# Tote-fetching mobile robot for double-deep storage

**Who and why**
- Warehouse operators who store totes two deep want one vehicle that fetches several on each trip.
- We are a specialist maker and sell through system integrators. They ship the robot, put it up on site and keep it running.

**Product**
- A mobile robot that drives down an aisle, takes totes from shelves on either side, carries them aboard and hands them over.

**It must fit**
- Totes 600 × 400 × 280 mm, stored end-on to the aisle, two deep, 30 mm apart, the front ones flush with the aisle
- Aisles 1,160 mm wide; turning circle at crossings up to 1,950 mm
- Clear height 5,000 mm
- Existing 48 V charging stations

**Targets**
- 50 kg a tote; five totes carried besides the one in hand, 300 kg in all
- Shelf levels from 450 to 3,700 mm
- Width up to 1,100 mm
- Empty mass up to 700 kg
- Drives at 1.5 m/s and lifts at 0.7 m/s
- 5.4 hours on a charge
- Empty, it keeps all its wheels down while it takes a full tote from the top level

**Surroundings**
- Dry, fenced indoor store; concrete with steps and dips up to 5 mm
- ISO 3691-4 for driverless trucks

**Shipping and service**
- Passes a door 2,200 mm high when taken apart
- Wearing parts changed on site with hand tools

**Business**
- 300 a year
- Works cost up to €25,000; tooling up to €80,000 in all

**Shop and suppliers**
- We assemble, wire, weld, machine and cut sheet. Suppliers cast, forge, mould plastics and rubber, extrude, form sheet plastics, cut gears, print parts, coat, and make circuit boards.

**Design reasoning**

## What the aisle asks

The aisle's middle is 580 mm from each shelf front. The deep tote starts at 580 + 600 + 30 = 1,210 and ends at 1,810. Something must get behind it, and something must push it back to 1,210.

Sliding 50 kg at a friction of 0.45 takes 490 × 0.45 = 220 N. At the top level this pull acts almost 4 m up and tries to tip the robot.

| Question | Option | At the brief's limits | Result |
|---|---|---|---|
| Facing the shelf | Turn the whole robot | Two 600 totes in line need 1,200 in a 1,160 aisle | No |
| | Fork that only reaches sideways | Needs a second transfer to stow totes behind it | No |
| | Turning fork | Corners swing 494 of 580 | Chosen |
| Taking the tote | Blades beneath it | 490 N at 1,510 mm: 740 N m on the extended stages | No |
| | Draw it from behind | 220 N; the shelf keeps the weight | Chosen |
| Arm stages | Two of 735 | Sections about 946 long; corners swing 570, leaving 10 | No |
| | Three of 490 | Sections up to 733 long; 86 left | Chosen |
| Raising | Screw, 32 mm with 32 lead | 0.7 m/s is 1,310 rev/min; 3.6 m of it whirls near 300 | No |
| | Toothed belts | No whirling length | Chosen |

From nose to tail come the fork, a two-column mast and a rack. The fork's turning axis is 362 ahead of the drive axle, and the trays reach 814 behind it. The base is therefore 1,750 long and 1,000 wide over its bumpers. Five trays stand at 400 to 2,200, on the lower rungs, to keep the load low.

## Fork and arms

Arms run down both sides of the tote, 444 apart. Two fingers reach 360 + 3 × 490 = 1,830 from the axis, 20 past the deep tote's far end. Pads on the rear bar reach 1,220, 10 past its near end. In mid-aisle the arms stop 10 short of that, and the fingers drop 10 behind the tote.

A belt on each side moves the first section. Chain loops move the next two by the same amount, so the tip has three times the speed and a third of the force. The pull needs 3 × 220 = 660 N at the belts; the drive is rated at 750 N. Its 400 W motor has a 30:1 hollow-shaft reducer directly on the cross shaft.

The fork turns on a crossed-roller ring. Fork and tote have about 10 kg m² (an estimate); reaching 2.1 rad/s in 0.3 s takes 70 N m, and the axis is rated at 86. The motor rides on the fork and walks round a fixed 90-tooth pulley: 35 × 90/22 = 143:1.

Each finger has its own 1.5 N m servo, which only swings it. A shoulder on its shaft takes the pull.

## Lift and mast

Carriage, fork and full tote are taken as 2,200 N at most, to be confirmed on the scales. On 40-tooth pulleys of 51 mm pitch radius that is 112 N m. Through 15 × 36/27 = 20:1 the motor gives 5.6 N m, within a 2 kW servo's 6.4 at 3,000 rev/min. Its 12 N m brake holds 12 × 20/0.051 = 4,700 N.

There are two belts, each meant to hold the fork alone. Their clamps are good for 2,250 N, which leaves 2% over the load and nothing for the belt's own tension, so longer clamps have to be worked out. A sprung switch watches each belt for slack.

The fork's moment is at most 2,200 × 0.563 = 1,240 N m. Rollers 273 apart share it between two columns: 2.3 kN each, against 8 kN allowed. They run on hardened steel strips, which spare the aluminium.

One extruded column section holds the roller channel, a cable duct and the belt's return. Turned end for end, it serves both sides. Aluminium weighs about a third of steel for the same section, which serves the mass limit.

## Wheels that grip, castors that hold

Two drive wheels sit mid-length on sprung arms, and four castors carry the rest. The springs and the units' own weight put 1,090 N on each drive wheel. More would help grip but unload the castors, which resist tipping.

- **Driving:** 835 kg at 0.5 m/s² with 2% rolling drag takes 580 N, or 29 N m a wheel. The drives are rated at 34.
- **Turning on the spot:** at a friction of 0.5 the wheels give 2 × 1,090 × 0.41 × 0.5 = 447 N m. Swivelling laden castors needs about 350, to be tested.
- **Tipping:** at 535 kg the castors keep 5,250 − 2,180 = 3,070 N. Times 0.397 m, that is 1,220 N m.
- **Braking:** 40 N m a wheel slows the laden robot at 800/835 = 0.96 m/s². Trays fall 3° to the rear to help keep totes aboard.

## Made at 300 a year

Injection tools for covers nearly a metre wide would use up the tooling money. The three domed covers are vacuum formed instead, and most other pieces need no tool of their own.

| Pieces | Material | Process |
|---|---|---|
| Base frame, fork bracket | S235, 10 to 20 mm | Laser, weld; mill the mast and ring seats afterwards |
| Side covers, deck, trays, bumper carriers | S235 sheet | Laser, bend or roll |
| Columns, rungs, carriage beam, belt clamps | 6063-T6 | Extrude, saw, drill |
| Fork base, walls, arm sections | 6061-T6 plate | Laser, mill seats, drill |
| Bearing blocks, housings, fork hub | 6061-T6 | Mill or turn |
| Shafts; gears | C45; 42CrMo4 | Turn and grind; hob |
| Fork tray; fork covers | Stainless 304; 5052 | Laser, bend |
| Nose, rear cover, hood | ABS | Vacuum form with 1° draft, rout |
| Wheel treads | TPU | Mould onto a grooved hub |
| Button housings | PA12 | Sinter; no tool |

Servos, reducers, bearings, rails, belts, chains, castors, battery and controls are bought.

## Cables across three moving joints

A cable chain beside the right column follows the lift. A slip ring in the turning hub carries 48 V, 24 V, CAN and the stop lead. A spring reel pays out the fingers' leads. Stop buttons, scanners, bumpers and belt switches feed a safety controller, which removes torque and opens both contactors.

## Putting it up and keeping it running

The frame receives its castors, wheel units, lift drive and electrics. The mast then stands on two dowels and eight M10 screws. The carriage slides in from above, and the head and belts follow. Covers and trays come next, and the fork last.

Lift and arm belts are open lengths held in clamps, so they change in place; a hatch in each side plate reaches the lower lift pulley. The turn belt is endless, and the fork must come off its ring to change it.

## Check against the brief

- **Width, turning circle, height:** met; 1,000, 1,750 and about 4,503 over the top screws, against 1,100, 1,950 and 5,000.
- **Aisle and double-deep reach:** met with the robot up to 10 mm off mid-aisle; in the middle it has 80 beside the base and 86 round the fork, with fingers at 1,830 and pads at 1,220. Pads at 1,210 would have nothing to spare: a robot 5 mm off the middle could leave the deep tote 5 mm short, in the 30 mm gap. The further 10 leave a tote 10 of play before the fingers. The arms also need 88 free beside each tote; the buyer must confirm that gap.
- **Levels:** met; 400 to 4,075, against 450 to 3,700.
- **Payload:** five trays and the fork at 50 kg each; to be load-tested.
- **Mass:** 535 kg by specification. Adding up the pieces gives nearer 610, so it must be weighed; both are under 700.
- **Speeds:** drives rated for 1.7 and 0.8 m/s; to be tested.
- **Charge:** not shown; 48 V × 50 Ah / 440 W = 5.45 h, but only by emptying a new battery. A larger one has to be worked out, and the draw is to be tested. The charging contacts are for 48 V; whether their place suits the stations must be asked of the buyer.
- **Wheels down:** 220 N × 3.88 m + about 200 N m for the extended arms = 1,050, under 1,220; to be tested. The weak spot is a tote that sticks, so the arms' driver limits the pull to 950 N m about the floor, which allows 950 / 3.88 = 245 N at the top level. With the arms' 200 that makes 1,150; a limit of 1,250 would lift the castors at 535 kg. The limit must be checked against the weighed robot. The sum pools the castors on a level floor; each pair's share is still to be worked out. In a dip an unsprung castor can hang clear, a miss that needs mountings which follow the floor.
- **Floor:** partly missed. The drive wheels move 9 up and 10 down, but the castors have no springs. From a standstill, a rear castor under 230 kg needs 2,260 × 0.55 = 1,240 N to climb a 5 mm step, and the wheels grip with about 1,090. Laden, the robot therefore crosses such steps on the move, and plans no stop in a dip too short for a run. Stopped against a step, it backs off and takes one: at 0.5 m/s it has 835 × 0.5²/2 = 104 J, and lifting both rear castors takes 2 × 2,260 × 0.005 = 23 J; to be tested with full trays. The standing start stays missed until larger castor wheels are worked out.
- **ISO 3691-4:** missed by the scanners; the rest is to be tested. Braking from 1.5 m/s takes about 1.2 m laden, or 1.3 at 910 kg; this and the reaction time set the scanners' fields. They are obstacle scanners, whose safety rating isn't shown, and must give way to safety laser scanners of performance level d. These are larger and dearer, and their room behind the bumpers has to be worked out.
- **Door:** met with the mast unbolted and laid flat, 362 + 494 + 814 = 1,670 high even with fork and trays on; the lift belts must be refitted and tensioned on site, and the columns' leads plugged in again.
- **Wearing parts on site:** to be tried. The lift and arm belts change in place; the turn belt is the slow one.
- **Works cost and tooling:** not costed; both sums are due before release. Laser-cut plate, one column section and vacuum-formed covers serve them.
- **Volume:** the processes suit 300 a year.

The safety laser scanners, longer belt clamps, a larger battery, and castors with larger wheels and mountings that follow the floor must be in before release. The model doesn't have them yet: it still shows the obstacle scanners.

design.py (build123d, millimetres) builds the pieces and their assembly, and ends with product, the parts list, where each made piece names the folder of its shop programs. Its other words: bodies: what moves as one, the first standing still; joins: how the copies of a body hold; joints: a tree, each at 0 in the pose drawn; stops: copies that meet at the end of a range; couples: gears, screws, belts and cables; rolls: how it runs on the floor; springs: their two ends; cables: drawn only; order: each copy with the way it comes from, and how far; show: about six seconds of the product at work; along: threaded on before the wire is fixed; bends: pressed aside as the other moves; carries: the load of its use; yearly: how many are made in a year; spec: the ratings, loads, sizes and flows of such a product; turn: leaves its place by turning; drives: what moves each axis; tools: tool points with their payload. Part 1 of 6:

FILE: design.py
"""Double-deep tote-handling warehouse robot. x runs from the nose to the trays; the robot's left side is -y."""

import contextlib
import functools
import itertools
import math

from build123d import *


# ---------------------------------------------------------------- standard sizes
PITCH = {3: 0.5, 4: 0.7, 5: 0.8, 6: 1, 8: 1.25, 10: 1.5, 12: 1.75}  # ISO metric coarse
CORE = {3: 2.5, 4: 3.3, 5: 4.2, 6: 5, 8: 6.8, 10: 8.5, 12: 10.2}  # tap drills
CLEAR = {3: 3.4, 4: 4.5, 5: 5.5, 6: 6.6, 8: 9, 10: 11, 12: 13.5}  # ISO 273 medium
CAP_HEAD = {3: 5.5, 4: 7, 5: 8.5, 6: 10, 8: 13, 10: 16, 12: 18}  # ISO 4762
BUTTON_HEAD = {3: 5.7, 4: 7.6, 5: 9.5, 6: 10.5, 8: 14, 10: 17.5}  # ISO 7380
WASHER = {6: (18, 1.6), 8: (24, 2), 10: (20, 2)}  # ISO 10673, captive under a head: diameter, thickness
SUNK_HEAD = 2.24  # ISO 10642, times the thread
NUT = {4: (7, 3.2), 6: (11, 5), 10: (16, 8.4), 12: (18, 10.8)}  # ISO 4032, and DIN 929 for M6: across flats, height
FLANGE_NUT, SWITCH_NUT = (15, 10, 21.8, 2), (13, 4)  # ISO 4161 M10, with its flange's diameter and thickness, and ISO 8675 M8 x 1: across flats, height
BEARING = {2204: (20, 47, 18), 6005: (25, 47, 12), 6206: (30, 62, 16)}  # bore, outside, width
BALL_ROW = {2204: 3, 6206: 4}  # the balls are drawn as a collar on the inner ring, so deep in the outer ring's track
KEY = {20: (6, 6, 3.5), 25: (8, 7, 4), 30: (8, 7, 4), 40: (12, 8, 5)}  # DIN 6885 by shaft: width, height, depth in the shaft
CIRCLIP = {12: (11.5, 1), 20: (19, 1.2), 25: (23.9, 1.2)}  # DIN 471 by shaft: groove, thickness
BUTTON_HOLE, LEGEND_D = 22.3, 60  # IEC 60947-5-1 panel hole, and a stop button's legend
PRESS, RUN, LEAD = 0.01, 0.04, 0.5  # a bearing seat's oversize, a running shaft's undersize, the lead-in chamfer
END_FLOAT = 0.3  # behind the outer ring of each bearing of a cross shaft
BUSH_PRESS, DOWEL_PRESS = 0.05, 0.03  # a bush's oversize, and the undersize of a dowel's reamer

# ---------------------------------------------------------------- chassis: a welded frame
PLATE, THICK_PLATE = 10, 12
FLOOR_Z = 30
FLOOR_TOP = FLOOR_Z + PLATE
SIDE_Y, SIDE_TOP, SIDE_END, SIDE_TAB = 471, 172, 592, 532
SIDE_OUT = SIDE_Y + PLATE
SPINE_Y, SPINE_END = 278, -75
SPINE_MID = SPINE_Y + PLATE / 2
WEB_X, TONGUE_Y = 530, 310
WEB_OUT = WEB_X + PLATE
DECK_Z, DECK_T = 200, 3
WEB_TOP = DECK_Z - DECK_T
RIB_X, RIB_T, RIB_TOP = (152, 325), 20, 160
MAST_WEB_X, MAST_WEB_TOP = 159, 148
FRAME_DOWEL, SMALL_DOWEL = (8, 20), (5, 20)  # diameter and length
STRAP_AT, STRAP = (450, 0), (25, 3)  # under the floor, a conductive strap leads off the charge that the treads raise: its width and thickness
PULLEY_HATCH = 114  # in the side plate, behind the side cover: a hand leads the lift belt round its pulley here, and the pulley comes out

# Fully laden, a rear castor carries 230 kg on a level floor, and 360 where the robot stands on three.
CASTOR_X, CASTOR_Y, CASTOR_H, CASTOR_D, CASTOR_W, CASTOR_TRAIL = 628, 397, 110, 80, 60, 40
TWIN_W, TWIN_CROWN = 28, (80, 7.5)  # each has two crowned wheels, which roll against each other as it swivels: their width; the crown's radius, and its slope at the edge
CASTOR_TOP, CASTOR_HOLES = (135, 110, 8), [(x, y) for x in (-52.5, 52.5) for y in (-40, 40)]
CASTOR_PLATE = (CASTOR_X + 68, CASTOR_Y + 55)  # its outer corner

# ---------------------------------------------------------------- drive wheels on sprung arms
WHEEL_D, WHEEL_W, WHEEL_Y, HUB_D, HUB_WEB, HUB_PILOT = 200, 50, 385, 185, 14, 31.5
AXLE_Z = WHEEL_D / 2
TREAD_GROOVES, TREAD_GROOVE_DEPTH, TREAD_KEYS = [(9, 15), (35, 41)], 3, (8, 4, 12)  # the tread fills these, and pockets between them: diameter, depth, number
WHEEL_BOLTS, REDUCER_BOLTS = 50, 106  # bolt circles, six M6 each
PIVOT_X, PIVOT_D, PIVOT_IN = -330, 25, 262
SWING_Y, SWING_T, SWING_ENDS = 352, 15, (34, 66)  # the arm's radii at the pivot and at the wheel
BOSS_D, BOSS_L, PIVOT_BUSH = 45, 175.4, (25, 32, 25, 39, 3.5)  # bush: bore, outside, length, flange, flange thickness
BOSS_Y = (SPINE_Y + PLATE + SIDE_Y - BOSS_L) / 2
KEEPER, KEEPER_DEPTH, KEEPER_HOLES = (60, 24, 5), 4, [(-18, 21), (18, 21)]
SPRING_X, SPRING_Y, SPRING_Z, SPRING_W = -160, 402, 77, 70
SPRING_OD, SPRING_WIRE, SPRING_COILS, SPRING_FREE = 57, 8.5, 5, 115
SPRING_L = SIDE_TOP - SPRING_Z
BRIDGE_THREAD = 25  # the screws take hold before the spring does, and draw it down
BRIDGE_SCREWS = [(SPRING_X + x, y) for x in (-20, 20) for y in (SPINE_MID, SIDE_Y - RIB_T / 2)]
WELL = (-130, 112, 262, 445)  # the wheel's opening in the floor; its front edge is the arm's lower stop
BUMP = 1.5
DROOP = math.degrees(math.atan2(AXLE_Z - FLOOR_TOP, WELL[0] - PIVOT_X) - math.asin(SWING_ENDS[0] / math.hypot(AXLE_Z - FLOOR_TOP, WELL[0] - PIVOT_X))
                     - math.asin((SWING_ENDS[1] - SWING_ENDS[0]) / -PIVOT_X))

# Geared servos: reducer diameter and length, motor flange, lengths of motor, brake and encoder, pilot, shaft diameter and length, bolt circle and thread
# Where the output is a flange: the length of the case's nose, and the flange's spigot, bolt circle and thread depth
WHEEL_DRIVE = dict(d=90, l=88, flange=80, motor=100, brake=42, encoder=34, pilot=90, shaft=63, out=WHEEL_Y - SWING_Y, circle=REDUCER_BOLTS, m=6, bolts=6, ratio=16, nose=18, spigot=HUB_PILOT, face=WHEEL_BOLTS, depth=14)
LIFT_DRIVE = dict(d=115, l=130, flange=130, motor=155, brake=55, encoder=42, pilot=80, shaft=25, out=62, circle=100, m=10, bolts=4, ratio=15)
SMALL_SERVO = dict(d=64, flange=60, motor=84, brake=32, encoder=30, m=5)
FORK_DRIVE = dict(SMALL_SERVO, l=80, pilot=64, shaft=40, out=19.5, circle=80, bolts=6, ratio=35, nose=16, spigot=20, face=31.5, depth=9)  # its bearings take 125 N m of tilt, and the belt asks 50 at its peak
ARM_DRIVE = dict(SMALL_SERVO, l=86, pilot=40, shaft=30, circle=52, bolts=4, ratio=30, wheel=54)  # right-angled, with a hollow shaft that sits on the arm shaft; d is the side of its case

# ---------------------------------------------------------------- covers of the base
DRAFT, ROUND, CREASE = 1, 10, 0.4  # of the formed covers
NOSE_WALL, REAR_WALL, HOOD_WALL = 3, 3, 3.75
COVER_PLAN = (855, 487.5, 28.5, 130)  # at the floor: radius of the end, half width, half angle of the end, corner radius
CARRIER_PLAN = (846, SIDE_Y, 27.5, 140)
NOSE_SEAM, REAR_SEAM = -470, 370
LIP_Z, CHEEK, CHEEK_STEP = 168, (538, 597), 112  # a cheek's lower part stops short of the bumper, so that the cover lifts off past it
GUTTER_Y, RIDGE, EAVES_Z, RIDGE_END = 297, (347, 250), 215, -800
SHOULDER, HUMP, REAR_FOOT_Z, REAR_SLOPE = ((262, 302), (485, 272)), (232, 358), 218, 50
ARM_SLOT = (430, 650, 26)  # in the hump, for the lowest tray's arms
PORT, PORT_FACE = (170, 250, 330), 842  # the charging port's width, from z, to z; its face
SAW_D, SAW_Y, PORT_SAW_X = 125, 515, 884  # the disc cutter that shapes the cheeks and opens the port
CHEEK_BANDS = [(x + 55, z0, z1) for x, z0, z1 in ((CHEEK[0], FLOOR_Z, CHEEK_STEP), (CHEEK[1], CHEEK_STEP, LIP_Z))]  # its middle, from z, to z
SIDE_T, SIDE_FLANGE, SIDE_NOTCH = 2, 266, (55, 100, 405)
SPINE_TOP = WEB_TOP - SIDE_T
POD_SLOT = (-428, 383, 76, 14)  # middle, length and width
NOSE_SCREWS = [(-496, 148), (-496, 50), (-583, 148)]
SIDE_SCREWS = [(-407, 50), (350, 50)]
REAR_SCREWS = [(390, 148), (390, 50), (583, 148)]
SPACERS = {148: 0.8, 50: 2.5}  # between the frame and the drafted covers, by the screw's height
CARRIER_T, CARRIER_Z, CARRIER_END, SKIRT = 2, (78, 175), 544, (306, 20)
CARRIER_SCREWS = [(557, 134), (557, 160)]
SCANNER_X, SCANNER_Z, SCANNER, SCANNER_WINDOW, STAND_T = 822, 114, (44, 24, 52), (110, 109, 167), 4  # it stands behind the carrier's face, and sees 135 degrees through the window; its side, its case's height and its whole height
BUMPER_Z, BUMPER_H, BUMPER_T = 95, 28, 29
LIGHT_Z, LIGHT_H, LIGHT_T, LIGHT_X, LIGHT_Y = 181, 15, 4, 602, 398
DECK_Y, DECK_FRONT, DECK_R, DECK_REAR, DECK_SLOT = 291, -580, 742, (55, 78), (-137, 24)
DECK_SCREWS = [(-WEB_X - PLATE / 2, y) for y in (-160, 160)]
SPINE_SCREWS = (-420, -100)
FOOT_COVER, FOOT_COVER_Y, FOOT_SCREWS = [(MAST_WEB_X - 1.5, 122), (MAST_WEB_X - 1.5, 195), (220, 298), (300, 298), (REAR_SEAM - 3, REAR_FOOT_Z + 4)], 255, [(-100, 136), (100, 136)]
NOSE_BUTTON, PANEL, PANEL_AT = (-574, -419), (205, 70, 4), (564, 360)
SWITCH_PLATE_T, REAR_BUTTON_X, BREAKER_X, BREAKER = 1.5, 67.5, -55, (56, 58)  # the far shoulder's plate, with the stop button and the battery's breaker; the breaker's side and depth

# ---------------------------------------------------------------- mast
HEIGHT, LEVEL, LEVEL_PITCH, RUNGS, TRAYS = 4500, 400, 450, 9, 5
LEVELS = [LEVEL + k * LEVEL_PITCH for k in range(RUNGS)]
COLUMN_X, COLUMN_Y, COLUMN_Z, COLUMN_WALL = (155, 311), (316, 402), (175, 4320), 4
TRACK_X, LIP_Y = (169, 233), 348  # the channel that the rollers run in
STRIP_Y, STRIP, STRIP_PROUD = 356, (12, 10, 2), 0.5  # a hardened strip lies in a dovetail in each flank: its root, face and thickness
STRIP_PLAY = 0.15  # it slides into the extruded groove with this play a side
DIVIDER_Y = (354, 358)  # this web backs the rear strip, and parts the cables' duct from the belt's
PORTS = [(162, 357), (162, 387), (240, 324), (240, 387), (304, 324), (304, 387)]  # screw ports
HEAD_PORTS = [PORTS[k] for k in (1, 2, 4, 5)]
RUNG_X, RUNG_CELL, RUNG_DROP = 289, 30, 55  # the rung's middle lies so far under its level
RUNG_HOLES, ACCESS_D = (125, 155), 14
SHOE, SHOE_T, SHOE_HOLE = (150, 348, 290, 450), COLUMN_Z[0] - RIB_TOP, 13  # the bolts' holes let the mast be 1.5 wider or narrower
SHOE_BOLTS = [(x + RIB_T / 2, y) for x in RIB_X for y in (303, 435)]
SHOE_DOWEL, SHOE_SLOT, SHOE_LEAD = (RIB_X[0] + RIB_T / 2, 416), (12, 8.05), 1  # one dowel a side: the right shoe has a hole for it, and the left one a slot across the robot
DUCT, OUTLET_X = (286, 340), 259  # where cables enter the column, and where they leave it
CHAIN_GROMMET, BUTTON_GROMMET, BRACKET_GROMMET, HEAD_GROMMET = 22, 8, 25, 16  # their holes
SLEEVE_L = COLUMN_Y[1] - DIVIDER_Y[0]  # the column's grommets reach across the belt's duct
BUFFER_AT, FLOOR_BUFFER_Y = (196, 329), 140  # the lift's buffers, on posts under the head and under the carriage beam; the upper ones stop a half-turned fork short of the head's cover
HEAD_POST = (36, 50, 17)  # carries an upper buffer: diameter, length and thread depth
# A sprung roller presses on the back of each belt's return with 12 N. Its contacts open once the belt gives 4, as it does under 350 N; a sound belt holds 1200 at least
SLACK_SWITCH, SLACK_SCREWS, SLACK_HOLE, SLACK_TRAVEL = (372, 215), (-16, 16), 14, (-2, 6)
LIMIT_X, LIMIT_PITCH, LIMIT_Z = 222, 120, (251, 4160)  # at each end of the lift, a slow-down switch and a final one look at the left carriage plate; the final one trips 9 beyond the last level
LIMIT_PLATE, LIMIT_SCREWS, LIMIT_SET = (215, 268, 4), [(256, -40), (256, 40)], 4  # the plate's slots let it be set so far each way
POD_AT, POD, POD_SCREWS = (226, 1465), (68, 160, 64, 44), (-62, 62)  # the stop button's housing: width, foot, face, depth
SWITCH_AT, SWITCH_SCREWS, POD_OUTLET = (256, 268), (-20, 20), (252, 1430)

HEAD_X, HEAD_DEPTH, HEAD_Z, HEAD_T, HEAD_HOLE = 228, 290, 4330, 5, 55
HEAD_OUTLET = (DUCT[0] - 20, DUCT[1] - 4)  # the leads of the lamps and of the upper limit switches come up here
HEAD_BEAM, HEAD_BEAM_TOP = (190, 30, 5), 4486.5
TENSION_X, TENSION_Y, TENSION_BLOCK = 63, 344, (150, 28, 44)
HEAD_SCREWS = [(HEAD_X + x, y) for x in (-38, 38) for y in (-388, 388)]
LAMP, LAMP_AT, LAMP_DEPTH, LAMP_SCREW, HEAD_COVER_T = (56, 90), (355, 4405), 16, (33, 50), 1.5  # a lamp's screws stand at its upper outer and its lower inner corner
GUIDE_PORT = 13  # in the chain's guide, round the grommet of the stop button's lead
GROMMETS = {CHAIN_GROMMET: (18, 26, SLEEVE_L), BUTTON_GROMMET: (4.6, 9.8, SLEEVE_L), BRACKET_GROMMET: (19, 30, PLATE), HEAD_GROMMET: (12, 20, HEAD_T)}  # bore, flange, wall

TRAY_X, TRAY_L, TRAY_Y, TRAY_T, TRAY_RIM, TRAY_LIP, TRAY_TILT = 168, 645, 235, 2, 35, 22, 3
TRAY_RAMP, RAMP_ANGLE = 16, 18  # the edges that a tote crosses are bent down, so that it may arrive 4 too low
TRAY_GUIDE_Y, TRAY_GUIDE_X, TRAY_GUIDE_H = 215, (19, 170, 638), 25  # they keep a tote within 15 of the middle, and the arms pass one that is 22 aside
TRAY_ARM_Y, TRAY_ARM_T, TRAY_ARM_END = 178, 3, 640
TOTE, TOTE_X = (600, 400, 280), 322

# ---------------------------------------------------------------- lift: two 8M belts inside the columns
LIFT_X, LIFT_Z, IDLER_Z, BELT_Y = HEAD_X, 100, 4414, 381
LIFT_RANGE = (-1365, 2337)  # from buffer to buffer, and the lower ones have room to give 10; it serves levels from 400 to 4075
BELT_8M = dict(pitch=8, width=30, inset=0.69, back=2.2, groove=5.2, deep=3.4)
BELT_5M = dict(pitch=5, width=15, inset=0.57, back=1.7, groove=3.4, deep=2.15)
TURN_BELT = dict(BELT_8M, width=20)
GROOVE_8M = [(2.95, 0, 0.8), (2.3, 3.6, 2.6)]  # half of an HTD 8M groove: half width, depth and radius at its mouth and at its root
LIFT_TEETH, LIFT_BAR, GEAR_SEAT, LIFT_JOURNAL, SHOULDER_R = 40, 45, 40, 30, 0.8
IDLER_BAR, IDLER_JOURNAL = 30, 25
BLOCK_Y, BLOCK, BLOCK_BOLTS, BLOCK_SHOULDER = 340, (104, 22, 44), 41, 20  # bearing block, close beside its pulley: length, thickness, height over the shaft; its bolts' heads lie so far over the shaft
MODULE, PINION_TEETH, GEAR_TEETH, BACKLASH, MESH_ANGLE = 3, 27, 36, 0.2, 15
MESH = Vector(math.cos(math.radians(MESH_ANGLE)), 0, math.sin(math.radians(MESH_ANGLE)))
LIFT_MOTOR_AT = Vector(LIFT_X, 205, LIFT_Z) + MESH * (MODULE * (PINION_TEETH + GEAR_TEETH) / 2)
GEAR_Y, GEAR_FACE, GEAR_HUB, GEAR_LEAD = 227, 25, (14, 15), 1  # a hub's wall and length; the bore's chamfer
LIFT_BRACKET, LIFT_BRACKET_T = (245, 395, 130, 191), 10
LIFT_BRACKET_BOLTS = [(x, y) for x in (256, 386) for y in (143, 173)]
LIFT_BRACKET_DOWELS, BLOCK_DOWELS = [(x, 158) for x, _ in LIFT_BRACKET_BOLTS[::2]], 20  # they fix the gears' centre distance
GUARD_T, GEAR_GUARD, GEAR_GUARD_SCREWS = 1.5, (175, 368, 215, 272, 174), [(190, 290), (262, 290)]  # the guard: from x, to x, from y, to y, top

BEAM_X, BEAM_Z, BEAM_CELL = 128, 1540, 40
CHEEK_Y, CHEEK_T = 325, 15
SHIM_T, BEAM_DOWELS = 2, [(-15, -55), (15, 55)]  # shims from 0 to 4, in steps of 0.25, set the side rollers to the mast as it is built
CHEEK_OUT = CHEEK_Y + CHEEK_T
CHEEK_FRONT = 130
CHEEK_OUTLINE = [(103, 1475, 4), (148, 1475, 4), (148, 1552, 8), (230, 1552, 4), (230, 1888, 4), (178, 1888, 4), (178, 1825, 8), (CHEEK_FRONT, 1825, 4), (CHEEK_FRONT, 1606, 8), (103, 1600, 4)]
ROLLER_D, ROLLER_W, ROLLER_Y, ROLLER_Z, ROLLER_COLLAR = 62, 15, 348, (1582, 1855), 15  # the studs' eccentric collars level the fork
ROLLER_X = [sum(TRACK_X) / 2 + s * ((TRACK_X[1] - TRACK_X[0] - ROLLER_D) / 2 - STRIP_PROUD - 0.05) for s in (1, -1)]  # the fork leans the lower roller on the rear flank, and the upper on the front one
SIDE_ROLLER, SIDE_ROLLER_X, SIDE_ROLLER_Z, ROLLER_PIN = (30, 10), 163.5, (1625, 1795), (8, 50)
CLAMP, CLAMP_TEETH, CLAMP_LEVELS = (23, 84, 57), 10, (1780, 1657)  # each end of a belt has a clamp of its own: thickness, length and depth
CLAMP_SCREW_X, CLAMP_SCREWS, CLAMP_WINDOW, CLAMP_Z = 192, (15, 35), (170, 208, 86), 1694  # the window: from x, to x, height, and its middle
CLAMP_PLATE_T, CLAMP_SQUEEZE, CLAMP_FOOT, CLAMP_RAMP = 5, 0.3, 6, 30  # the plate's foot is a ramp: its least thickness, and its angle
CLAMP_DRAW, CLAMP_SPOT = (7.5, 12, 6.5), (10, 17.5)  # the draw screw's hole, and its counterbore's diameter and depth; the diameter and the floor of the spot faces
BRACKET_Y, BRACKET_TOP, BRACKET_FOOT, BRACKET_RIB, BRACKET_DEPTH = 200, 1620, (70, 22), 110, 44
TABLE, TABLE_T, TABLE_SEAT, TABLE_SCREWS = (-125, 130), 10, 2, [(x, y) for x in (-85, 85) for y in (-160, 160)]  # the ring's seat is milled so deep; holes for the mill's fixture

CHAIN_Y, CHAIN, CHAIN_X, CHAIN_Z = 431, (48, 28), (164, 76), (2320, 1760)  # fixed end, moving end
GUIDE_Z, GUIDE_T, GUIDE_SCREWS, GUIDE_X, CAP_Z = (245, 2330), 2, (300, 950, 1600, 2250), (146, 275), (2260, 2400)
GUIDE_HOLE = 4.8  # ISO 273 coarse, as the guide's screws stand far apart
CHAIN_LINKS, CHAIN_PITCH, CHAIN_END = 89, 25, 50
CHAIN_EXIT_Z, CHAIN_SCREWS, CHAIN_BRACKET_Z = 2362, 18, (1722, 1748)

# ---------------------------------------------------------------- fork; its own origin is on the turning axis, under its base plate
TURN_X, FORK_Z, TURN_RANGE = -362, 1670, 95
RING = dict(bore=80, d=165, h=22, inner=97, outer=148, rollers=124, bolts=10)  # crossed-roller ring
RING_TEETH, SMALL_TEETH, ARM_TEETH, TURN_BELT_Z, TURN_C = 90, 22, 30, -17, 431.3
HUB_T, HUB_BORE, RING_SINK, RING_BODY = 8, 56, 5.4, 216
TURN_STOP, TURN_BUFFER, TURN_SWITCH_X = (174, 240, 20, -4), (194, -21.5), 231  # a block on the bracket: from x, to x, thickness, top; its two buffers; the fork's home switch looks at it
POST = (24, 38, 18)  # a stop post's diameter, length and thread depth
TURN_TENSION, MOTOR_PLATE_T, MOTOR_PLATE_SCREWS = 4, 8, [(x, y) for x in (-22, 22) for y in (-56, 56)]  # the turn motor's plate slides so far each way on the base, and is clamped from above
JACK_EDGE, JACK_DOWELS, JACK_SCREW = -14, [(6, y) for y in (-75, 75)], 25  # two screws in this edge of the plate bear on dowels in the base, and jack it away from the ring
MOTOR_PLATE = [(47, 86, 5), (JACK_EDGE, 86, 2), (JACK_EDGE, 66, 2), (-36, 66, 5), (-47, 25, 20)]  # half of its outline
SLIP_RING, SLIP_RING_EARS, SLIP_RING_TAIL = (54, -46, 24), 55, (30, -48, -86)  # in the hub's bore: diameter, from z, to z; its screws; the side of its shaft's square end, from z, to z
STAY_T, STAY_SCREWS = 3, [(0, -45), (0, 45)]  # under the bracket's table, the stay keeps that shaft from turning
BELT_GUARD, BELT_GUARD_SCREWS = (-460, 20, 124, 144, -32), [(x, y) for x in (-420, -200) for y in (-136, 136)]  # from x, to x, half width, over its flanges, underside
TABLE_TOP = BRACKET_TOP + TABLE_T - FORK_Z
BASE_T, BASE_R, BASE_FRONT = 10, 480, 350
WALL_Y, SECTION_T, RAIL_H = 292.5, 8, 16
RAIL_GROOVE, RAIL_SINK = 15.1, 0.5  # each size 15 rail lies in a milled seat
SECTION_GAP = RAIL_H - RAIL_SINK
WALL_OUT = WALL_Y + SECTION_T
WALL_X, WALL_Z, WALL_SCREWS = (-372, 358), (-25, 285), (-355, -170, 0, 170, 335)
WALL_DOWELS, WALL_SLOT = (-260, 260), (8, 5.05)  # the rear dowel stands in a hole of the wall, and the front one in a slot along it
SECTION_Y = [WALL_Y - k * (SECTION_GAP + SECTION_T) for k in range(4)]  # inner faces: wall, outer, middle and inner section
SECTION_X = [WALL_X, (-377, 356), (-366, 356), (-355, 359)]
SECTION_Z, INNER_TOP, STROKE = (125, 235), 281, 490
OVERRUN, ARM_STOP_Z = 2, 106  # each stage runs on so far to its stop
RAIL_Z, RAIL_L, RAIL_SEAT, RAIL_PITCH, RAIL_HOLES, RAIL_SCREWS = 180, 714, 5.5, 40, 18, (0, 2, 5, 7, 10, 12, 15, 17)
RAIL_X = [(k - (RAIL_HOLES - 1) / 2) * RAIL_PITCH for k in range(RAIL_HOLES)]
RUNNER_X, RUNNER_HOLES = (-322, -170), [(x, z) for x in (-12.5, 12.5) for z in (-12.5, 12.5)]
INNER_RAIL_X, INNER_RAIL_SCREWS = sum(SECTION_X[3]) / 2, range(0, RAIL_HOLES, 2)  # the inner section carries its own rail, whose screws show on its face; the runners stand at the middle section's front
STAGE_CHAIN, SPROCKET_TEETH, SPROCKET_W = (6.35, 3.3, 6), 12, 9  # ISO 606 04C: pitch, bush and depth of its plates; 640 N allowed, and the first stage draws 500 at most
SPROCKET_D = STAGE_CHAIN[0] / math.sin(math.pi / SPROCKET_TEETH)
LOOP_Z, SPROCKET_X, ANCHOR_X = (218, 142), 333, (250, -270)
SPROCKET_PIN, CHAIN_ROOM = (4, 30), 10  # the push bar is stepped in to so far over the chains' middle
ANCHOR, ANCHOR_LUG, ANCHOR_SCREWS = (38, 20, 12), (6, 7, 10), [(-13, 15), (13, 15)]  # its length, its back and its height; a lug's thickness, its tip and its root, from the chain's line
TERMINAL, SPANNER_WINDOW = (14, 8, 17), (56, 16)  # a chain's bolt: its thread behind the lug's face and before it, and its eye's end. Its two nuts set it 4 each way, and a spanner reaches them through the plate
CHAIN_TRACK, CHAIN_TRACK_X, CHAIN_TRACK_GROOVE = (120, 30, 10), 118, (9, 3)  # on each inner section it carries the chain's long run: the groove's width and its floor
CHAIN_TRACK_SCREWS = [(-50, -10), (0, -10), (50, -10), (50, 10)]
LOOP_LIFT = SECTION_GAP + (SECTION_T - SPROCKET_D) / 2  # of a chain above the plate that it is anchored to
TIE_Z, TIE_T, TIE_EDGE, TIE_FLOAT = (160, 200), 6, 10, 2  # a tie's left end is slotted, and is tightened once the arms have been run out and in
PUSH_PADS, PUSH_POST = 110, (36, 60, 17)  # diameter, length and thread depth: the pads reach 1220 from the axis, which is half an aisle of 1160, a tote, room for a finger, and 10 for a robot off the middle
SHAFT_X, SHAFT_Z, SHAFT_D, ARM_IDLER_X, ARM_BELT_Y = -330, 45, 20, 322, 258
ARM_MOTOR_Y, ARM_BRACKET_T = 92, 4  # the reducer's face
ARM_BRACKET_BOLTS = [(SHAFT_X + x, ARM_MOTOR_Y + 46) for x in (-30, 30)]
HOUSING, HOUSING_BOLTS, HOUSING_LIP, ARM_BEARING_Y = (78, 55, 8), 66, 2.5, 272  # flange, spigot, flange thickness; the spigot reaches through the wall, and holds the bearing close beside its pulley
JAW_X, JAW, JAW_SCREWS, LUG = -250, (100, 26, 50, 92), [(-18, 82), (18, 82)], 34  # the jaw holds nine teeth of each end; half the length of the outer section's lug
FINGER_Y, FINGER_Z, FINGER, FINGER_X = 246, 262, (100, 24, 10), 360
FINGER_BLOCK, FINGER_BUSH, FINGER_EARS = (40, 32, 38), (12, 16, 20, 20, 2), 14.5
FINGER_BLOCK_SCREWS = [(x, z) for x in (-21, -8) for z in (-14, 14)]
FORK_TRAY, FORK_TRAY_Z, FORK_TRAY_T, CAMERA_NOTCH = (-384, 392, 218, 33), 82, 2, (284, 35)
RIM_FLARE = (42, 14)  # length and angle: the rims open wider than the arms
BEARER_X, BEARER_Y, BEARER_T, BEARER_SCREWS, BEARER_PORT = (-180, 335), 150, 4, (-160, 315), 130
SKIN_T, SKIN_X, SKIN_TOP, SKIN_BOTTOM, SKIN_IN, SKIN_STEP = 1.5, (-350, 356), 297, -30, 253, (190, 165)
SKIN_Y = (WALL_OUT + 16 + SKIN_T, WALL_OUT + 40 + SKIN_T)
HOOD_R, HOOD_X = 490, -314
SKIN_SCREWS_X, SKIN_SCREWS_Z = (-322, -290, 340), (272, -13)

# ---------------------------------------------------------------- electrics: length, width, height, then the place on the plate
SHELF, SHELF_T = (440, 790, 292), 6
SHELF_TOP = WEB_TOP + SHELF_T
SHELF_SCREWS = [(WEB_X + PLATE / 2, y) for _, y in DECK_SCREWS] + [(465, y) for y in (-SPINE_MID, SPINE_MID)]
UNITS = {"Servo driver": ((140, 42, 100), [(560, -212), (560, -115), (560, -50)]), "Main computer": ((140, 110, 55), [(560, 32)]),
         "Safety controller": ((110, 45, 100), [(560, 120)]), "Converter": ((140, 56, 40), [(560, 205)]), "Contactor": ((56, 50, 72), [(712, -135), (712, -195)]),
         "Precharge unit": ((50, 30, 30), [(712, -40)]), "Fuse block": ((60, 70, 48), [(716, 30)]), "Braking resistor": ((100, 30, 22), [(716, 210)]),
         "Sounder": ((50, 40, 30), [(722, -262)])}
FORK_UNITS = {"Fork driver": ((110, 70, 32), [(-60, -100), (130, -100)]), "Tote sensor": ((32, 20, 44), [(190, 0)]), "Fork camera": ((46, 62, 52), [(312, 0)])}
REEL, REEL_AT, REEL_PORTS = (64, 116), (-422, 137), (50, 106)  # diameter and height; the heights of its socket and its outlet
EAR, SOCKET = 7, 6  # a unit's screws stand so far beyond its ends; the depth of its sockets
BOARD, BOARD_HOLES, BOARD_LIFT = (100, 70, 1.6), [(x, y) for x in (-45, 45) for y in (-30, 30)], 8
BASE_BOARD_AT, FORK_BOARD_AT = (712, 140), (140, 80)
PLUGS = [(x, y) for y in (-27, 27) for x in (-30, -10, 10, 30)]  # on either board
BASE_PLUGS = dict(zip(("computer", "safety", "panel", "home", "supply", "front lights", "rear lights", "lamps"), PLUGS))
FORK_PLUGS = dict(zip(("supply", "drivers", "tote sensor", "camera", "left finger", "right finger", "left switch", "right switch"), PLUGS))
BATTERY, BATTERY_X = (300, 380, 145), -330
BATTERY_BOLTS = [(BATTERY_X + x, y) for x in (-110, 110) for y in (-202, 202)]
CAMERA_BRACKET, CAMERA_BOLTS = (92, 40, 5), [(x, y) for x in (-110, 110) for y in (-22, 22)]
PORT_SCREWS = [(776, y) for y in (-50, 50)]
STAND_BOLTS = [(-96, -18), (-96, 18)]
HOME_SWITCH, ARM_SWITCH, ARM_FLAG = (-267, 136), (-300, 250), 36  # an arm switch sees a post on the inner section, which is the last to come home


# ================================================================ features that many pieces share
X, Y, Z = Vector(1, 0, 0), Vector(0, 1, 0), Vector(0, 0, 1)
FOOT = (Align.CENTER, Align.CENTER, Align.MIN)
CUT, KEEP = Mode.SUBTRACT, Mode.INTERSECT
SIDES = (1, -1)  # right, left


def tan(degrees):
    return math.tan(math.radians(degrees))


def on(point, up=Z, x=None):
    """The place at a point, with its z along up."""
    return Plane(Vector(point), x_dir=x or (Y if abs(Vector(up).normalized().X) > 0.9 else X - Vector(up).normalized() * Vector(up).normalized().X), z_dir=up).location


def circle_of(d, count, start=0):
    return [(d / 2 * math.cos(a), d / 2 * math.sin(a)) for a in (math.radians(start + 360 * k / count) for k in range(count))]


def outline(corners):
    """A flat face through corners (u, v) or (u, v, radius)."""
    points, runs, edges = [Vector(*c[:2]) for c in corners], [], []
    for k, (corner, p) in enumerate(zip(corners, points)):
        a, b = (points[k - 1] - p).normalized(), (points[(k + 1) % len(points)] - p).normalized()
        r, half = corner[2] if len(corner) > 2 else 0, math.radians(a.get_angle(b)) / 2
        runs.append((p + a * (r / math.tan(half)), p + (a + b).normalized() * (r / math.sin(half) - r), p + b * (r / math.tan(half))) if r else (p, None, p))
    for (start, middle, end), following in zip(runs, runs[1:] + runs[:1]):
        if middle is not None:
            edges.append(Edge.make_three_point_arc(start, middle, end))
        if (following[0] - end).length > 1e-6:
            edges.append(Edge.make_line(end, following[0]))
    face = Face(Wire(edges))
    return face if face.normal_at().Z > 0 else -face


def folded(line, t, r=None):
    """The corners of a bent strip: one face follows the line, and the metal lies to its left. r, or a corner's third number, is the inside radius."""
    points, near, far = [Vector(*p[:2]) for p in line], [], []
    for k, p in enumerate(points):
        before, after = (p - points[k - 1] if k else points[1] - p).normalized(), (points[k + 1] - p if k + 1 < len(points) else p - points[k - 1]).normalized()
        left = Z.cross(before + after).normalized()
        q, turn, inside = p + left * (t / left.dot(Z.cross(before))), before.cross(after).Z, line[k][2] if len(line[k]) > 2 else r or t
        near.append((p.X, p.Y, inside + t * (turn > 0) if abs(turn) > 1e-6 else 0))
        far.append((q.X, q.Y, inside + t * (turn < 0) if abs(turn) > 1e-6 else 0))
    return near + far[::-1]


def box_of(u0, u1, v0, v1, r=0):
    return [(u0, v0, r), (u1, v0, r), (u1, v1, r), (u0, v1, r)]


def both_halves(corners):
    """An outline from its half on one side of the u axis."""
    return corners + [(c[0], -c[1], *c[2:]) for c in corners[::-1] if c[1]]


def prism(axis, corners, start, end, mode=Mode.ADD):
    """Sketches the corners square to an axis (X: y, z; Y: x, z; Z: x, y) and extrudes them along it."""
    plane = {"X": Plane.YZ.offset(start), "Y": Plane.XZ.offset(-start), "Z": Plane.XY.offset(start)}[axis]
    with BuildSketch(plane) as sketch:
        add(outline(corners))
    extrude(sketch.sketch, amount=end - start, dir={"X": X, "Y": Y, "Z": Z}[axis], mode=mode)


def turned(profile, mode=Mode.ADD):
    """Revolves a half section (radius, z) about z."""
    with BuildSketch(Plane.XZ) as sketch:
        add(outline(profile))
    revolve(sketch.sketch, axis=Axis.Z, mode=mode)


def block(x0, x1, y0, y1, z0, z1, mode=Mode.ADD):
    with Locations(((x0 + x1) / 2, (y0 + y1) / 2, (z0 + z1) / 2)):
        Box(abs(x1 - x0), abs(y1 - y0), abs(z1 - z0), mode=mode)


def bosses(d, points, along, length, mode=Mode.ADD):
    with Locations(*[on(p, along) for p in points]):
        Cylinder(d / 2, length, align=FOOT, mode=mode)


def holes(d, points, along, depth):
    bosses(d, points, along, depth, CUT)


def drilled(d, points, along, depth):
    """Blind holes that end in the drill's point."""
    holes(d, points, along, depth)
    with Locations(*[on(Vector(p) + along * depth, along) for p in points]):
        Cone(d / 2, 0, d / 2 / tan(59), align=FOOT, mode=CUT)


def tapped(m, points, along, depth):
    """Blind threads, with the core drilled three pitches deeper."""
    holes(m, points, along, depth)
    drilled(CORE[m], points, along, depth + 3 * PITCH[m])


def reamed(d, points, along, depth):
    """Blind holes for pins, with the drill's point beyond the reamer's end."""
    holes(d, points, along, depth + 1.5)
    drilled(round(d - 0.2, 1), points, along, depth + 2)


def countersunk(m, points, along, depth):
    holes(CLEAR[m], points, along, depth)
    with Locations(*[on(p, along) for p in points]):
        Cone(SUNK_HEAD * m / 2, CLEAR[m] / 2, (SUNK_HEAD * m - CLEAR[m]) / 2, align=FOOT, mode=CUT)


def keyseat(d, z, length):
    """A DIN 6885 seat on the +x side of a shaft along z."""
    width, _, depth = KEY[d]
    prism("X", box_of(-width / 2, width / 2, z - length / 2, z + length / 2, width / 2), d / 2 - depth, d, CUT)


def key_top(d):
    return d / 2 - KEY[d][2] + KEY[d][1]


def keyed_bore(d, z0, z1):
    holes(d, [(0, 0, z0)], Z, z1 - z0)
    block(0, key_top(d) + 0.3, -KEY[d][0] / 2, KEY[d][0] / 2, z0, z1, CUT)


def mirrored(shape):
    with BuildPart() as part:
        add(shape)
        mirror(about=Plane.XZ, mode=Mode.REPLACE)
    return part.part


def pitch_radius(belt, teeth):
    return teeth * belt["pitch"] / (2 * math.pi)


def tip_radius(belt, teeth):
    return pitch_radius(belt, teeth) - belt["inset"]


def groove_centres(belt, teeth):
    return circle_of(2 * (tip_radius(belt, teeth) - belt["deep"]) + belt["groove"], teeth)


def groove_8m():
    """The corners of one groove: along the belt, depth, radius."""
    return [(-u, v, r) for u, v, r in GROOVE_8M] + GROOVE_8M[::-1]


def end_line(plan, x, inset=0):
    """The plan of the base's rear end, from x on its left side round to its right; the front is the same, turned round."""
    radius, half, angle, corner = plan
    radius, half, corner = radius - inset, half - inset, corner - inset
    apex = radius / math.cos(math.radians(angle))
    return [(x, -half), (apex - half * tan(angle), -half, corner), (apex, 0, radius), (apex - half * tan(angle), half, corner), (x, half)]


def turned_round(corners):
    return [(-c[0], -c[1], *c[2:]) for c in corners]


def trimmed(point, normal, inset):
    """Keeps what lies behind a plane, which is moved in by inset."""
    normal = Vector(normal).normalized()
    split(bisect_by=Plane(Vector(point) - normal * inset, z_dir=normal), keep=Keep.BOTTOM)


def rounded_body(core, inset):
    """A formed cover's convex body with rounded edges, or the room inside it, from its sharp core."""
    with BuildPart() as part:
        add(core)
        offset(amount=ROUND - inset, kind=Kind.ARC)
    return part.part


def slotted_section(cell, port, slot=8):
    """The outline and the hollows of a three-cell T-slot profile, cell wide along u."""
    half, lip, wing, floor = cell / 2, cell * 0.08, cell * 0.26, cell * 0.2
    tee = [(half, -slot / 2, 0.8), (half - lip, -slot / 2, 0.8), (half - lip, -wing, 0.5), (half - lip - 2, -wing, 0.5), (floor, -slot / 2 + 0.5, 0.5)]
    tee = both_halves(tee)
    side = [(u, v + k * cell, r) for k in (-1, 0, 1) for u, v, r in tee] + [(half, 3 * half, 2)] + [(-v, u + cell, r) for u, v, r in tee] + [(-half, 3 * half, 2)]
    hollow = [(half - lip, -half * 0.3, 1), (half - lip, half * 0.3, 1), (half - lip - 3.5, half * 0.3, 1), (2.5, half - port / 2 - 3.5, 1)]
    hollow += [(-u, v, r) for u, v, r in hollow[:0:-1]]
    hollow += [(u, -v, r) for u, v, r in hollow[:1:-1]]
    return side + turned_round(side), [[(u, v + k * half, r) for u, v, r in hollow] for k in (-1, 1)]


def slotted_profile(cell, m, half):
    """A length of that profile along y, tapped at both ends."""
    section, hollows = slotted_section(cell, CORE[m])
    prism("Y", section, -half, half)
    for hollow in hollows:
        prism("Y", hollow, -half, half, CUT)
    holes(CORE[m], [(0, -half, k * cell) for k in (-1, 0, 1)], Y, 2 * half)
    for s in SIDES:
        holes(m, [(0, s * half, k * cell) for k in (-1, 0, 1)], -Y * s, 3 * m)


def gear_teeth(teeth, z0, z1):
    """An involute spur wheel of 20 degrees, with a tooth on +x."""
    pitch = MODULE * teeth / 2
    base, root, tip = pitch * math.cos(math.radians(20)), pitch - 1.25 * MODULE, pitch + MODULE
    involute = lambda r: math.tan(math.acos(base / r)) - math.acos(base / r)
    flank = [(r, (math.pi * MODULE / 2 - BACKLASH) / (2 * pitch) + involute(pitch) - involute(r)) for r in (base + (tip - base) * f for f in (0, 0.12, 0.3, 0.55, 0.8, 1))]
    polar = lambda r, a: Vector(r * math.cos(a), r * math.sin(a))
    edges = []
    for a in (2 * math.pi * k / teeth for k in range(teeth)):
        for s in SIDES:
            edges += [Edge.make_line(polar(root, a + s * flank[0][1]), polar(base, a + s * flank[0][1])), Edge.make_spline([polar(r, a + s * half) for r, half in flank])]
        edges.append(Edge.make_three_point_arc(polar(tip, a - flank[-1][1]), polar(tip, a), polar(tip, a + flank[-1][1])))
        edges.append(Edge.make_three_point_arc(polar(root, a + flank[0][1]), polar(root, a + math.pi / teeth), polar(root, a + 2 * math.pi / teeth - flank[0][1])))
    with BuildSketch(Plane.XY.offset(z0)) as sketch:
        add(Face(Wire(edges)))
    extrude(sketch.sketch, amount=z1 - z0, dir=Z)


# ================================================================ chassis
def unit_screws(units):
    return [(x + s * (size[0] / 2 + EAR), y) for size, places in units.values() for x, y in places for s in SIDES]


FLOOR_M8 = BATTERY_BOLTS + LIFT_BRACKET_BOLTS
BLOCK_SCREWS, BLOCK_PINS = ([(LIFT_X + k * x, s * (BLOCK_Y + BLOCK[1] / 2)) for s in SIDES for k in SIDES] for x in (BLOCK_BOLTS, BLOCK_DOWELS))
FLOOR_BUFFERS = [(BEAM_X, s * FLOOR_BUFFER_Y) for s in SIDES]
FLOOR_M10 = BLOCK_SCREWS + FLOOR_BUFFERS
FLOOR_M6 = CAMERA_BOLTS + GEAR_GUARD_SCREWS + [STRAP_AT] + [(s * (SCANNER_X + x), y) for s in SIDES for x, y in STAND_BOLTS]


def make_floor_plate():
    with BuildPart() as part:
        with BuildSketch(Plane.XY.offset(FLOOR_Z)):
            Circle(CARRIER_PLAN[0] - CARRIER_T)
            Rectangle(2 * CARRIER_PLAN[0], 2 * TONGUE_Y, mode=KEEP)
            Rectangle(2 * WEB_OUT + 16, 2 * TONGUE_Y)
            Rectangle(2 * WEB_OUT, 2 * SIDE_Y)
            for s in SIDES:
                add(outline(box_of(*WELL[:2], s * WELL[2], s * WELL[3], 10)), mode=CUT)
            RectangleRounded(80, 70, 10, mode=CUT)  # the floor camera looks through here
        extrude(amount=PLATE)
        for m, points in ((6, FLOOR_M6), (8, FLOOR_M8), (10, FLOOR_M10), (FRAME_DOWEL[0] - DOWEL_PRESS, BLOCK_PINS + LIFT_BRACKET_DOWELS)):
            holes(m, [(x, y, FLOOR_TOP) for x, y in points], -Z, PLATE)
    return part.part


def make_side_plate():
    end = [(SIDE_TAB, FLOOR_Z, 3), (SIDE_TAB, CHEEK_STEP, 5), (SIDE_END, CHEEK_STEP, 3), (SIDE_END, SIDE_TOP, 3)]
    with BuildPart() as part:
        prism("Y", end + [(-u, v, r) for u, v, r in end[::-1]], -PLATE / 2, PLATE / 2)
        screws = NOSE_SCREWS + SIDE_SCREWS + REAR_SCREWS + [(s * u, v) for s in SIDES for u, v in CARRIER_SCREWS]
        holes(5, [(u, -PLATE / 2, v) for u, v in screws], Y, PLATE)
        holes(PIVOT_D + 0.3, [(PIVOT_X, -PLATE / 2, AXLE_Z)], Y, PLATE)
        holes(PULLEY_HATCH, [(LIFT_X, -PLATE / 2, LIFT_Z)], Y, PLATE)
    return part.part


def make_bridge_lug():
    with BuildPart() as part:
        prism("Y", box_of(-SPRING_W / 2, SPRING_W / 2, SIDE_TOP - 40, SIDE_TOP, 2), -RIB_T / 2, RIB_T / 2)
        tapped(6, [(u - SPRING_X, 0, SIDE_TOP) for u, _ in BRIDGE_SCREWS[::2]], -Z, BRIDGE_THREAD)
    return part.part


def make_front_spine():
    x0, x1 = SPRING_X - SPRING_W / 2 - 1, SPRING_X + SPRING_W / 2 + 1
    with BuildPart() as part:
        prism("Y", [(-WEB_X, FLOOR_TOP), (SPINE_END, FLOOR_TOP), (SPINE_END, SPINE_TOP, 3), (x1, SPINE_TOP, 2), (x1, SIDE_TOP, 1), (x0, SIDE_TOP, 1), (x0, SPINE_TOP, 2), (-WEB_X, SPINE_TOP)], -PLATE / 2, PLATE / 2)
        prism("Y", box_of(-495, -405, 75, 150, 20), -PLATE, PLATE, CUT)
        holes(PIVOT_D + 0.3, [(PIVOT_X, -PLATE / 2, AXLE_Z)], Y, PLATE)
        holes(6, [(PIVOT_X + u, -PLATE / 2, AXLE_Z + v) for u, v in KEEPER_HOLES], Y, PLATE)
        tapped(6, [(u, 0, SIDE_TOP) for u, _ in BRIDGE_SCREWS[::2]], -Z, BRIDGE_THREAD)
        tapped(5, [(u, 0, SPINE_TOP) for u in SPINE_SCREWS], -Z, 14)
    return part.part


def make_rear_spine():
    with BuildPart() as part:
        prism("Y", [(RIB_X[1] + RIB_T, FLOOR_TOP), (WEB_X, FLOOR_TOP), (WEB_X, WEB_TOP), (SHELF[0], WEB_TOP, 3), (RIB_X[1] + RIB_T, RIB_TOP - 10)], -PLATE / 2, PLATE / 2)
        prism("Y", box_of(405, 495, 75, 140, 20), -PLATE, PLATE, CUT)
        tapped(5, [(SHELF_SCREWS[-1][0], 0, WEB_TOP)], -Z, 14)
    return part.part


def make_cross_web():
    half = [(SIDE_Y, FLOOR_TOP), (SIDE_Y, SIDE_TOP), (SPINE_Y + 50, SIDE_TOP, 5), (SPINE_Y + 14, WEB_TOP, 3)]
    with BuildPart() as part:
        prism("X", half + [(-c[0], *c[1:]) for c in half[::-1]], -PLATE / 2, PLATE / 2)
        for y0, y1 in ((-255, -30), (30, 255)):
            prism("X", box_of(y0, y1, 65, 160, 20), -PLATE, PLATE, CUT)
        tapped(5, [(0, y, WEB_TOP) for _, y in DECK_SCREWS], -Z, 14)
    return part.part


def make_mast_rib():  # the four are milled level, drilled and reamed once the frame is welded, and the front two take the mast's dowels
    with BuildPart() as part:
        block(0, RIB_T, SPINE_Y, SIDE_Y, FLOOR_TOP, RIB_TOP)
        tapped(10, [(RIB_T / 2, y, RIB_TOP) for _, y in SHOE_BOLTS[:2]], -Z, 24)
        reamed(FRAME_DOWEL[0] - DOWEL_PRESS, [(RIB_T / 2, SHOE_DOWEL[1], RIB_TOP)], -Z, FRAME_DOWEL[1] / 2)
    return part.part


def make_mast_web():
    with BuildPart() as part:
        block(0, PLATE, -SPINE_Y, SPINE_Y, FLOOR_TOP, MAST_WEB_TOP)
        for y0, y1 in ((-266, -30), (30, 250)):
            prism("X", box_of(y0, y1, FLOOR_TOP + 10, 112, 10), 0, PLATE, CUT)
        holes(5, [(0, y, z) for y, z in FOOT_SCREWS], X, PLATE)
        holes(8, [(0, *HOME_SWITCH)], X, PLATE)
    return part.part


def make_castor_plate():
    x, y = CASTOR_PLATE[0] - CASTOR_X, CASTOR_PLATE[1] - CASTOR_Y
    with BuildPart() as part:
        prism("Z", [(WEB_OUT - CASTOR_X, TONGUE_Y - 2 * PLATE - CASTOR_Y), (x, TONGUE_Y - 2 * PLATE - CASTOR_Y, 5), (x, y, 20), (WEB_OUT - CASTOR_X, y)], -THICK_PLATE / 2, THICK_PLATE / 2)
        holes(10, [(u, v, -THICK_PLATE / 2) for u, v in CASTOR_HOLES], Z, THICK_PLATE)
    return part.part


def make_castor_gusset():
    with BuildPart() as part:
        prism("Y", [(WEB_OUT, FLOOR_TOP), (CASTOR_PLATE[0] + 30, FLOOR_TOP), (CASTOR_PLATE[0] - 6, CASTOR_H), (WEB_OUT, CASTOR_H)], -PLATE / 2, PLATE / 2)
    return part.part

# ---------------------------------------------------------------- wheel units
def make_swing_arm():
    lean = math.asin((SWING_ENDS[1] - SWING_ENDS[0]) / -PIVOT_X)
    with BuildPart() as part:
        with BuildSketch(Plane.XZ):
            Circle(SWING_ENDS[0])
            with Locations((-PIVOT_X, 0)):
                Circle(SWING_ENDS[1])
            add(outline(both_halves([(x - r * math.sin(lean), r * math.cos(lean)) for x, r in zip((0, -PIVOT_X), SWING_ENDS)])))
            Circle(BOSS_D / 2 + 0.15, mode=CUT)
            with Locations((-PIVOT_X, 0)):
                Circle(WHEEL_DRIVE["pilot"] / 2 + 0.15, mode=CUT)
        extrude(amount=SWING_T / 2, both=True)
        holes(CLEAR[6], [(u - PIVOT_X, -SWING_T / 2, v) for u, v in circle_of(REDUCER_BOLTS, 6)], Y, SWING_T)
    return part.part


BOSS_PROFILE = [(PIVOT_BUSH[1] / 2 + LEAD, 0), (BOSS_D / 2 - LEAD, 0), (BOSS_D / 2, LEAD), (BOSS_D / 2, BOSS_L - LEAD), (BOSS_D / 2 - LEAD, BOSS_L), (PIVOT_BUSH[1] / 2 + LEAD, BOSS_L),
                (PIVOT_BUSH[1] / 2, BOSS_L - LEAD), (PIVOT_BUSH[1] / 2, BOSS_L - 30), (14.5, BOSS_L - 30), (14.5, 30), (PIVOT_BUSH[1] / 2, 30), (PIVOT_BUSH[1] / 2, LEAD)]


def make_pivot_boss():
    with BuildPart() as part:
        turned(BOSS_PROFILE)
    return part.part


def plain_pin(d, z0, z1):
    return [(0, z0), (d / 2 - LEAD, z0), (d / 2, z0 + LEAD), (d / 2, z1 - LEAD), (d / 2 - LEAD, z1), (0, z1)]


PIVOT_PROFILE = plain_pin(PIVOT_D - RUN, 0, SIDE_OUT - 1 - PIVOT_IN)
KEEPER_SLOT = (SPINE_Y - KEEPER[2] - 0.3 - PIVOT_IN, SPINE_Y + 0.2 - PIVOT_IN)


def make_pivot_pin():
    with BuildPart() as part:
        turned(PIVOT_PROFILE)
        block(PIVOT_D / 2 - KEEPER_DEPTH, PIVOT_D, -PIVOT_D, PIVOT_D, *KEEPER_SLOT, CUT)
    return part.part


def make_pin_keeper():
    length, width, t = KEEPER
    edge = PIVOT_D / 2 - KEEPER_DEPTH + 0.1
    with BuildPart() as part:
        prism("Y", box_of(-length / 2, length / 2, edge, edge + width, 3), -t / 2, t / 2)
        holes(CLEAR[6], [(u, -t / 2, v) for u, v in KEEPER_HOLES], Y, t)
    return part.part


def make_spring_seat():
    inner, half = SWING_Y + SWING_T - SPRING_Y, SPRING_W / 2
    with BuildPart() as part:
        prism("Z", [(-half, inner), (half, inner), (half, half, 20), (-half, half, 20)], -THICK_PLATE, 0)
        holes(8, [(0, 0, 0)], -Z, THICK_PLATE)
    return part.part


def make_spring_bridge():
    with BuildPart() as part:
        with BuildSketch():
            add(outline(box_of(-SPRING_W / 2, SPRING_W / 2, SPINE_Y - 10, SIDE_OUT - 3, 3)))
        extrude(amount=THICK_PLATE)
        holes(CLEAR[6], [(x - SPRING_X, y, 0) for x, y in BRIDGE_SCREWS], Z, THICK_PLATE)
        holes(8, [(0, SPRING_Y, THICK_PLATE)], -Z, THICK_PLATE)
    return part.part


def make_wheel_spring():
    with BuildPart() as part:
        Cylinder(SPRING_OD / 2, SPRING_L, align=FOOT)
        Cylinder(SPRING_OD / 2 - SPRING_WIRE, SPRING_L, align=FOOT, mode=CUT)
    return part.part


WHEEL_HUB_PROFILE = [(HUB_PILOT / 2 + LEAD, 0), (HUB_D / 2 - 1, 0), (HUB_D / 2, 1), (HUB_D / 2, WHEEL_W - 1), (HUB_D / 2 - 1, WHEEL_W), (HUB_D / 2 - 10, WHEEL_W), (HUB_D / 2 - 12, HUB_WEB + 4),
                     (HUB_D / 2 - 16, HUB_WEB), (HUB_PILOT / 2, HUB_WEB), (HUB_PILOT / 2, LEAD)]


def make_wheel_hub():
    r, (d, depth, count) = HUB_D / 2, TREAD_KEYS
    with BuildPart() as part:
        turned(WHEEL_HUB_PROFILE)
        for z0, z1 in TREAD_GROOVES:
            turned(box_of(r - TREAD_GROOVE_DEPTH, r + 1, z0, z1), CUT)
        for x, y in circle_of(HUB_D, count, 15):
            drilled(d, [(x, y, WHEEL_W / 2)], -Vector(x, y).normalized(), depth)
        holes(CLEAR[6], [(x, y, 0) for x, y in circle_of(WHEEL_BOLTS, 6)], Z, HUB_WEB)
    return part.part


TREAD_PROFILE = [(HUB_D / 2 - 8, 1), (HUB_D / 2, 1), (WHEEL_D / 2, 1.5, 4), (WHEEL_D / 2, WHEEL_W - 1.5, 4), (HUB_D / 2, WHEEL_W - 1), (HUB_D / 2 - 8, WHEEL_W - 1)]


def make_wheel_tread():  # bonded to the primed hub, and keyed in its grooves and pockets
    hub = make_wheel_hub()
    with BuildPart() as part:
        turned(TREAD_PROFILE)
        add(hub, mode=CUT)
    return part.part


# ---------------------------------------------------------------- covers of the base
def cover_wall(z):
    """How far the formed covers' sides stand from the middle at a height."""
    return COVER_PLAN[1] - z * tan(DRAFT)


def cover_core(front, planes, back=0):
    """The drafted plan of one end of the base, inside its rounds, under a roof of planes (point, normal). A pod or hump stands a little back from the wall."""
    line = end_line(COVER_PLAN, 300 + 10 * back, ROUND - 30 * tan(DRAFT) + back)
    with BuildPart() as core:
        with BuildSketch(Plane.XY.offset(-30)):
            add(outline(turned_round(line) if front else line))
        extrude(amount=420, taper=DRAFT)
        for point, normal in planes:
            trimmed(point, normal, ROUND)
    return core.part


def pod_normal(s):
    return Vector((DECK_Z - RIDGE[1]) / (NOSE_SEAM - RIDGE_END), s * (RIDGE[1] - EAVES_Z) / (SIDE_OUT + SIDE_T - RIDGE[0]), 1).normalized()


def shoulder_normal(s):
    return Vector(0, s * (SHOULDER[0][1] - SHOULDER[1][1]), SHOULDER[1][0] - SHOULDER[0][0]).normalized()


def over(x, y, point, normal):
    """The point of a plane over x, y."""
    return Vector(x, y, point[2] - (normal.X * (x - point[0]) + normal.Y * (y - point[1])) / normal.Z)


NOSE_BUTTON_AT = over(*NOSE_BUTTON, (NOSE_SEAM, -RIDGE[0], RIDGE[1]), pod_normal(-1))
PANEL_POINTS = {s: over(PANEL_AT[0], s * PANEL_AT[1], (0, s * SHOULDER[0][0], SHOULDER[0][1]), shoulder_normal(s)) for s in SIDES}
SWITCH_FACE = on(PANEL_POINTS[1], shoulder_normal(1))
LIGHT_LEAD = [(LIGHT_X + 14, s * cover_wall(LIGHT_Z), LIGHT_Z) for s in SIDES]


@functools.cache
def nose_body(inset):
    with BuildPart() as part:
        add(rounded_body(cover_core(True, [((0, 0, DECK_Z), Z)]), inset))
        for s in SIDES:
            add(rounded_body(cover_core(True, [((NOSE_SEAM, s * RIDGE[0], RIDGE[1]), pod_normal(s)), ((0, s * GUTTER_Y, DECK_Z), (0, -s, 1)), ((0, 0, 140), -Z)], CREASE), inset))
    return part.part


@functools.cache
def rear_body(inset):
    slope = ((REAR_SEAM, 0, REAR_FOOT_Z), (-tan(REAR_SLOPE), 0, 1))
    with BuildPart() as part:
        add(rounded_body(cover_core(False, [slope, ((0, 0, SHOULDER[0][1] + 10), Z), *[((0, s * SHOULDER[0][0], SHOULDER[0][1]), shoulder_normal(s)) for s in SIDES]]), inset))
        flanks = [((0, s * HUMP[0], HUMP[1]), (0, s * (HUMP[1] - SHOULDER[0][1]), SHOULDER[0][0] - HUMP[0])) for s in SIDES]
        add(rounded_body(cover_core(False, [(Vector(slope[0]) + X * CREASE, slope[1]), ((0, 0, HUMP[1]), Z), ((0, 0, 190), -Z), *flanks], CREASE), inset))
    return part.part


def trim_skirt(s, screws):
    """Cuts a formed cover's wall back to its lip and its two cheeks, and drills it. s is 1 at the rear and -1 at the nose."""
    for x, low, high in CHEEK_BANDS:
        block(s * x, s * 900, -500, 500, low, high, CUT)
        holes(SAW_D, [(s * x, side * SAW_Y, low) for side in SIDES], Z, high - low)
    for side in SIDES:
        holes(CLEAR[5], [(u, side * 490, v) for u, v in screws], -Y * side, 12)
        holes(6, [(s * LIGHT_LEAD[0][0], side * 490, LIGHT_Z)], -Y * side, 12)


def deck_front(gap):
    """The deck's front edge: its corner, and the middle of its arc."""
    centre = DECK_FRONT + DECK_R
    return (centre - math.sqrt((DECK_R + gap) ** 2 - (DECK_Y + gap) ** 2), DECK_Y + gap), (DECK_FRONT - gap, 0)


def deck_opening():
    (x, y), _ = deck_front(1)
    angle = math.asin(y / (DECK_R + 1))
    return [(NOSE_SEAM + 40, -y), (NOSE_SEAM + 40, y), (x, y, 12), (DECK_FRONT + DECK_R - (DECK_R + 1) / math.cos(angle), 0, DECK_R - 40), (x, -y, 12)]


def make_nose_cover():
    with BuildPart() as part:
        add(nose_body(0))
        block(-900, NOSE_SEAM, -500, 500, FLOOR_Z, 300, KEEP)
        add(nose_body(NOSE_WALL), mode=CUT)
        trim_skirt(-1, NOSE_SCREWS)
        prism("Z", deck_opening(), 190, 210, CUT)
        holes(BUTTON_HOLE, [NOSE_BUTTON_AT + pod_normal(-1)], -pod_normal(-1), 6)
    return part.part
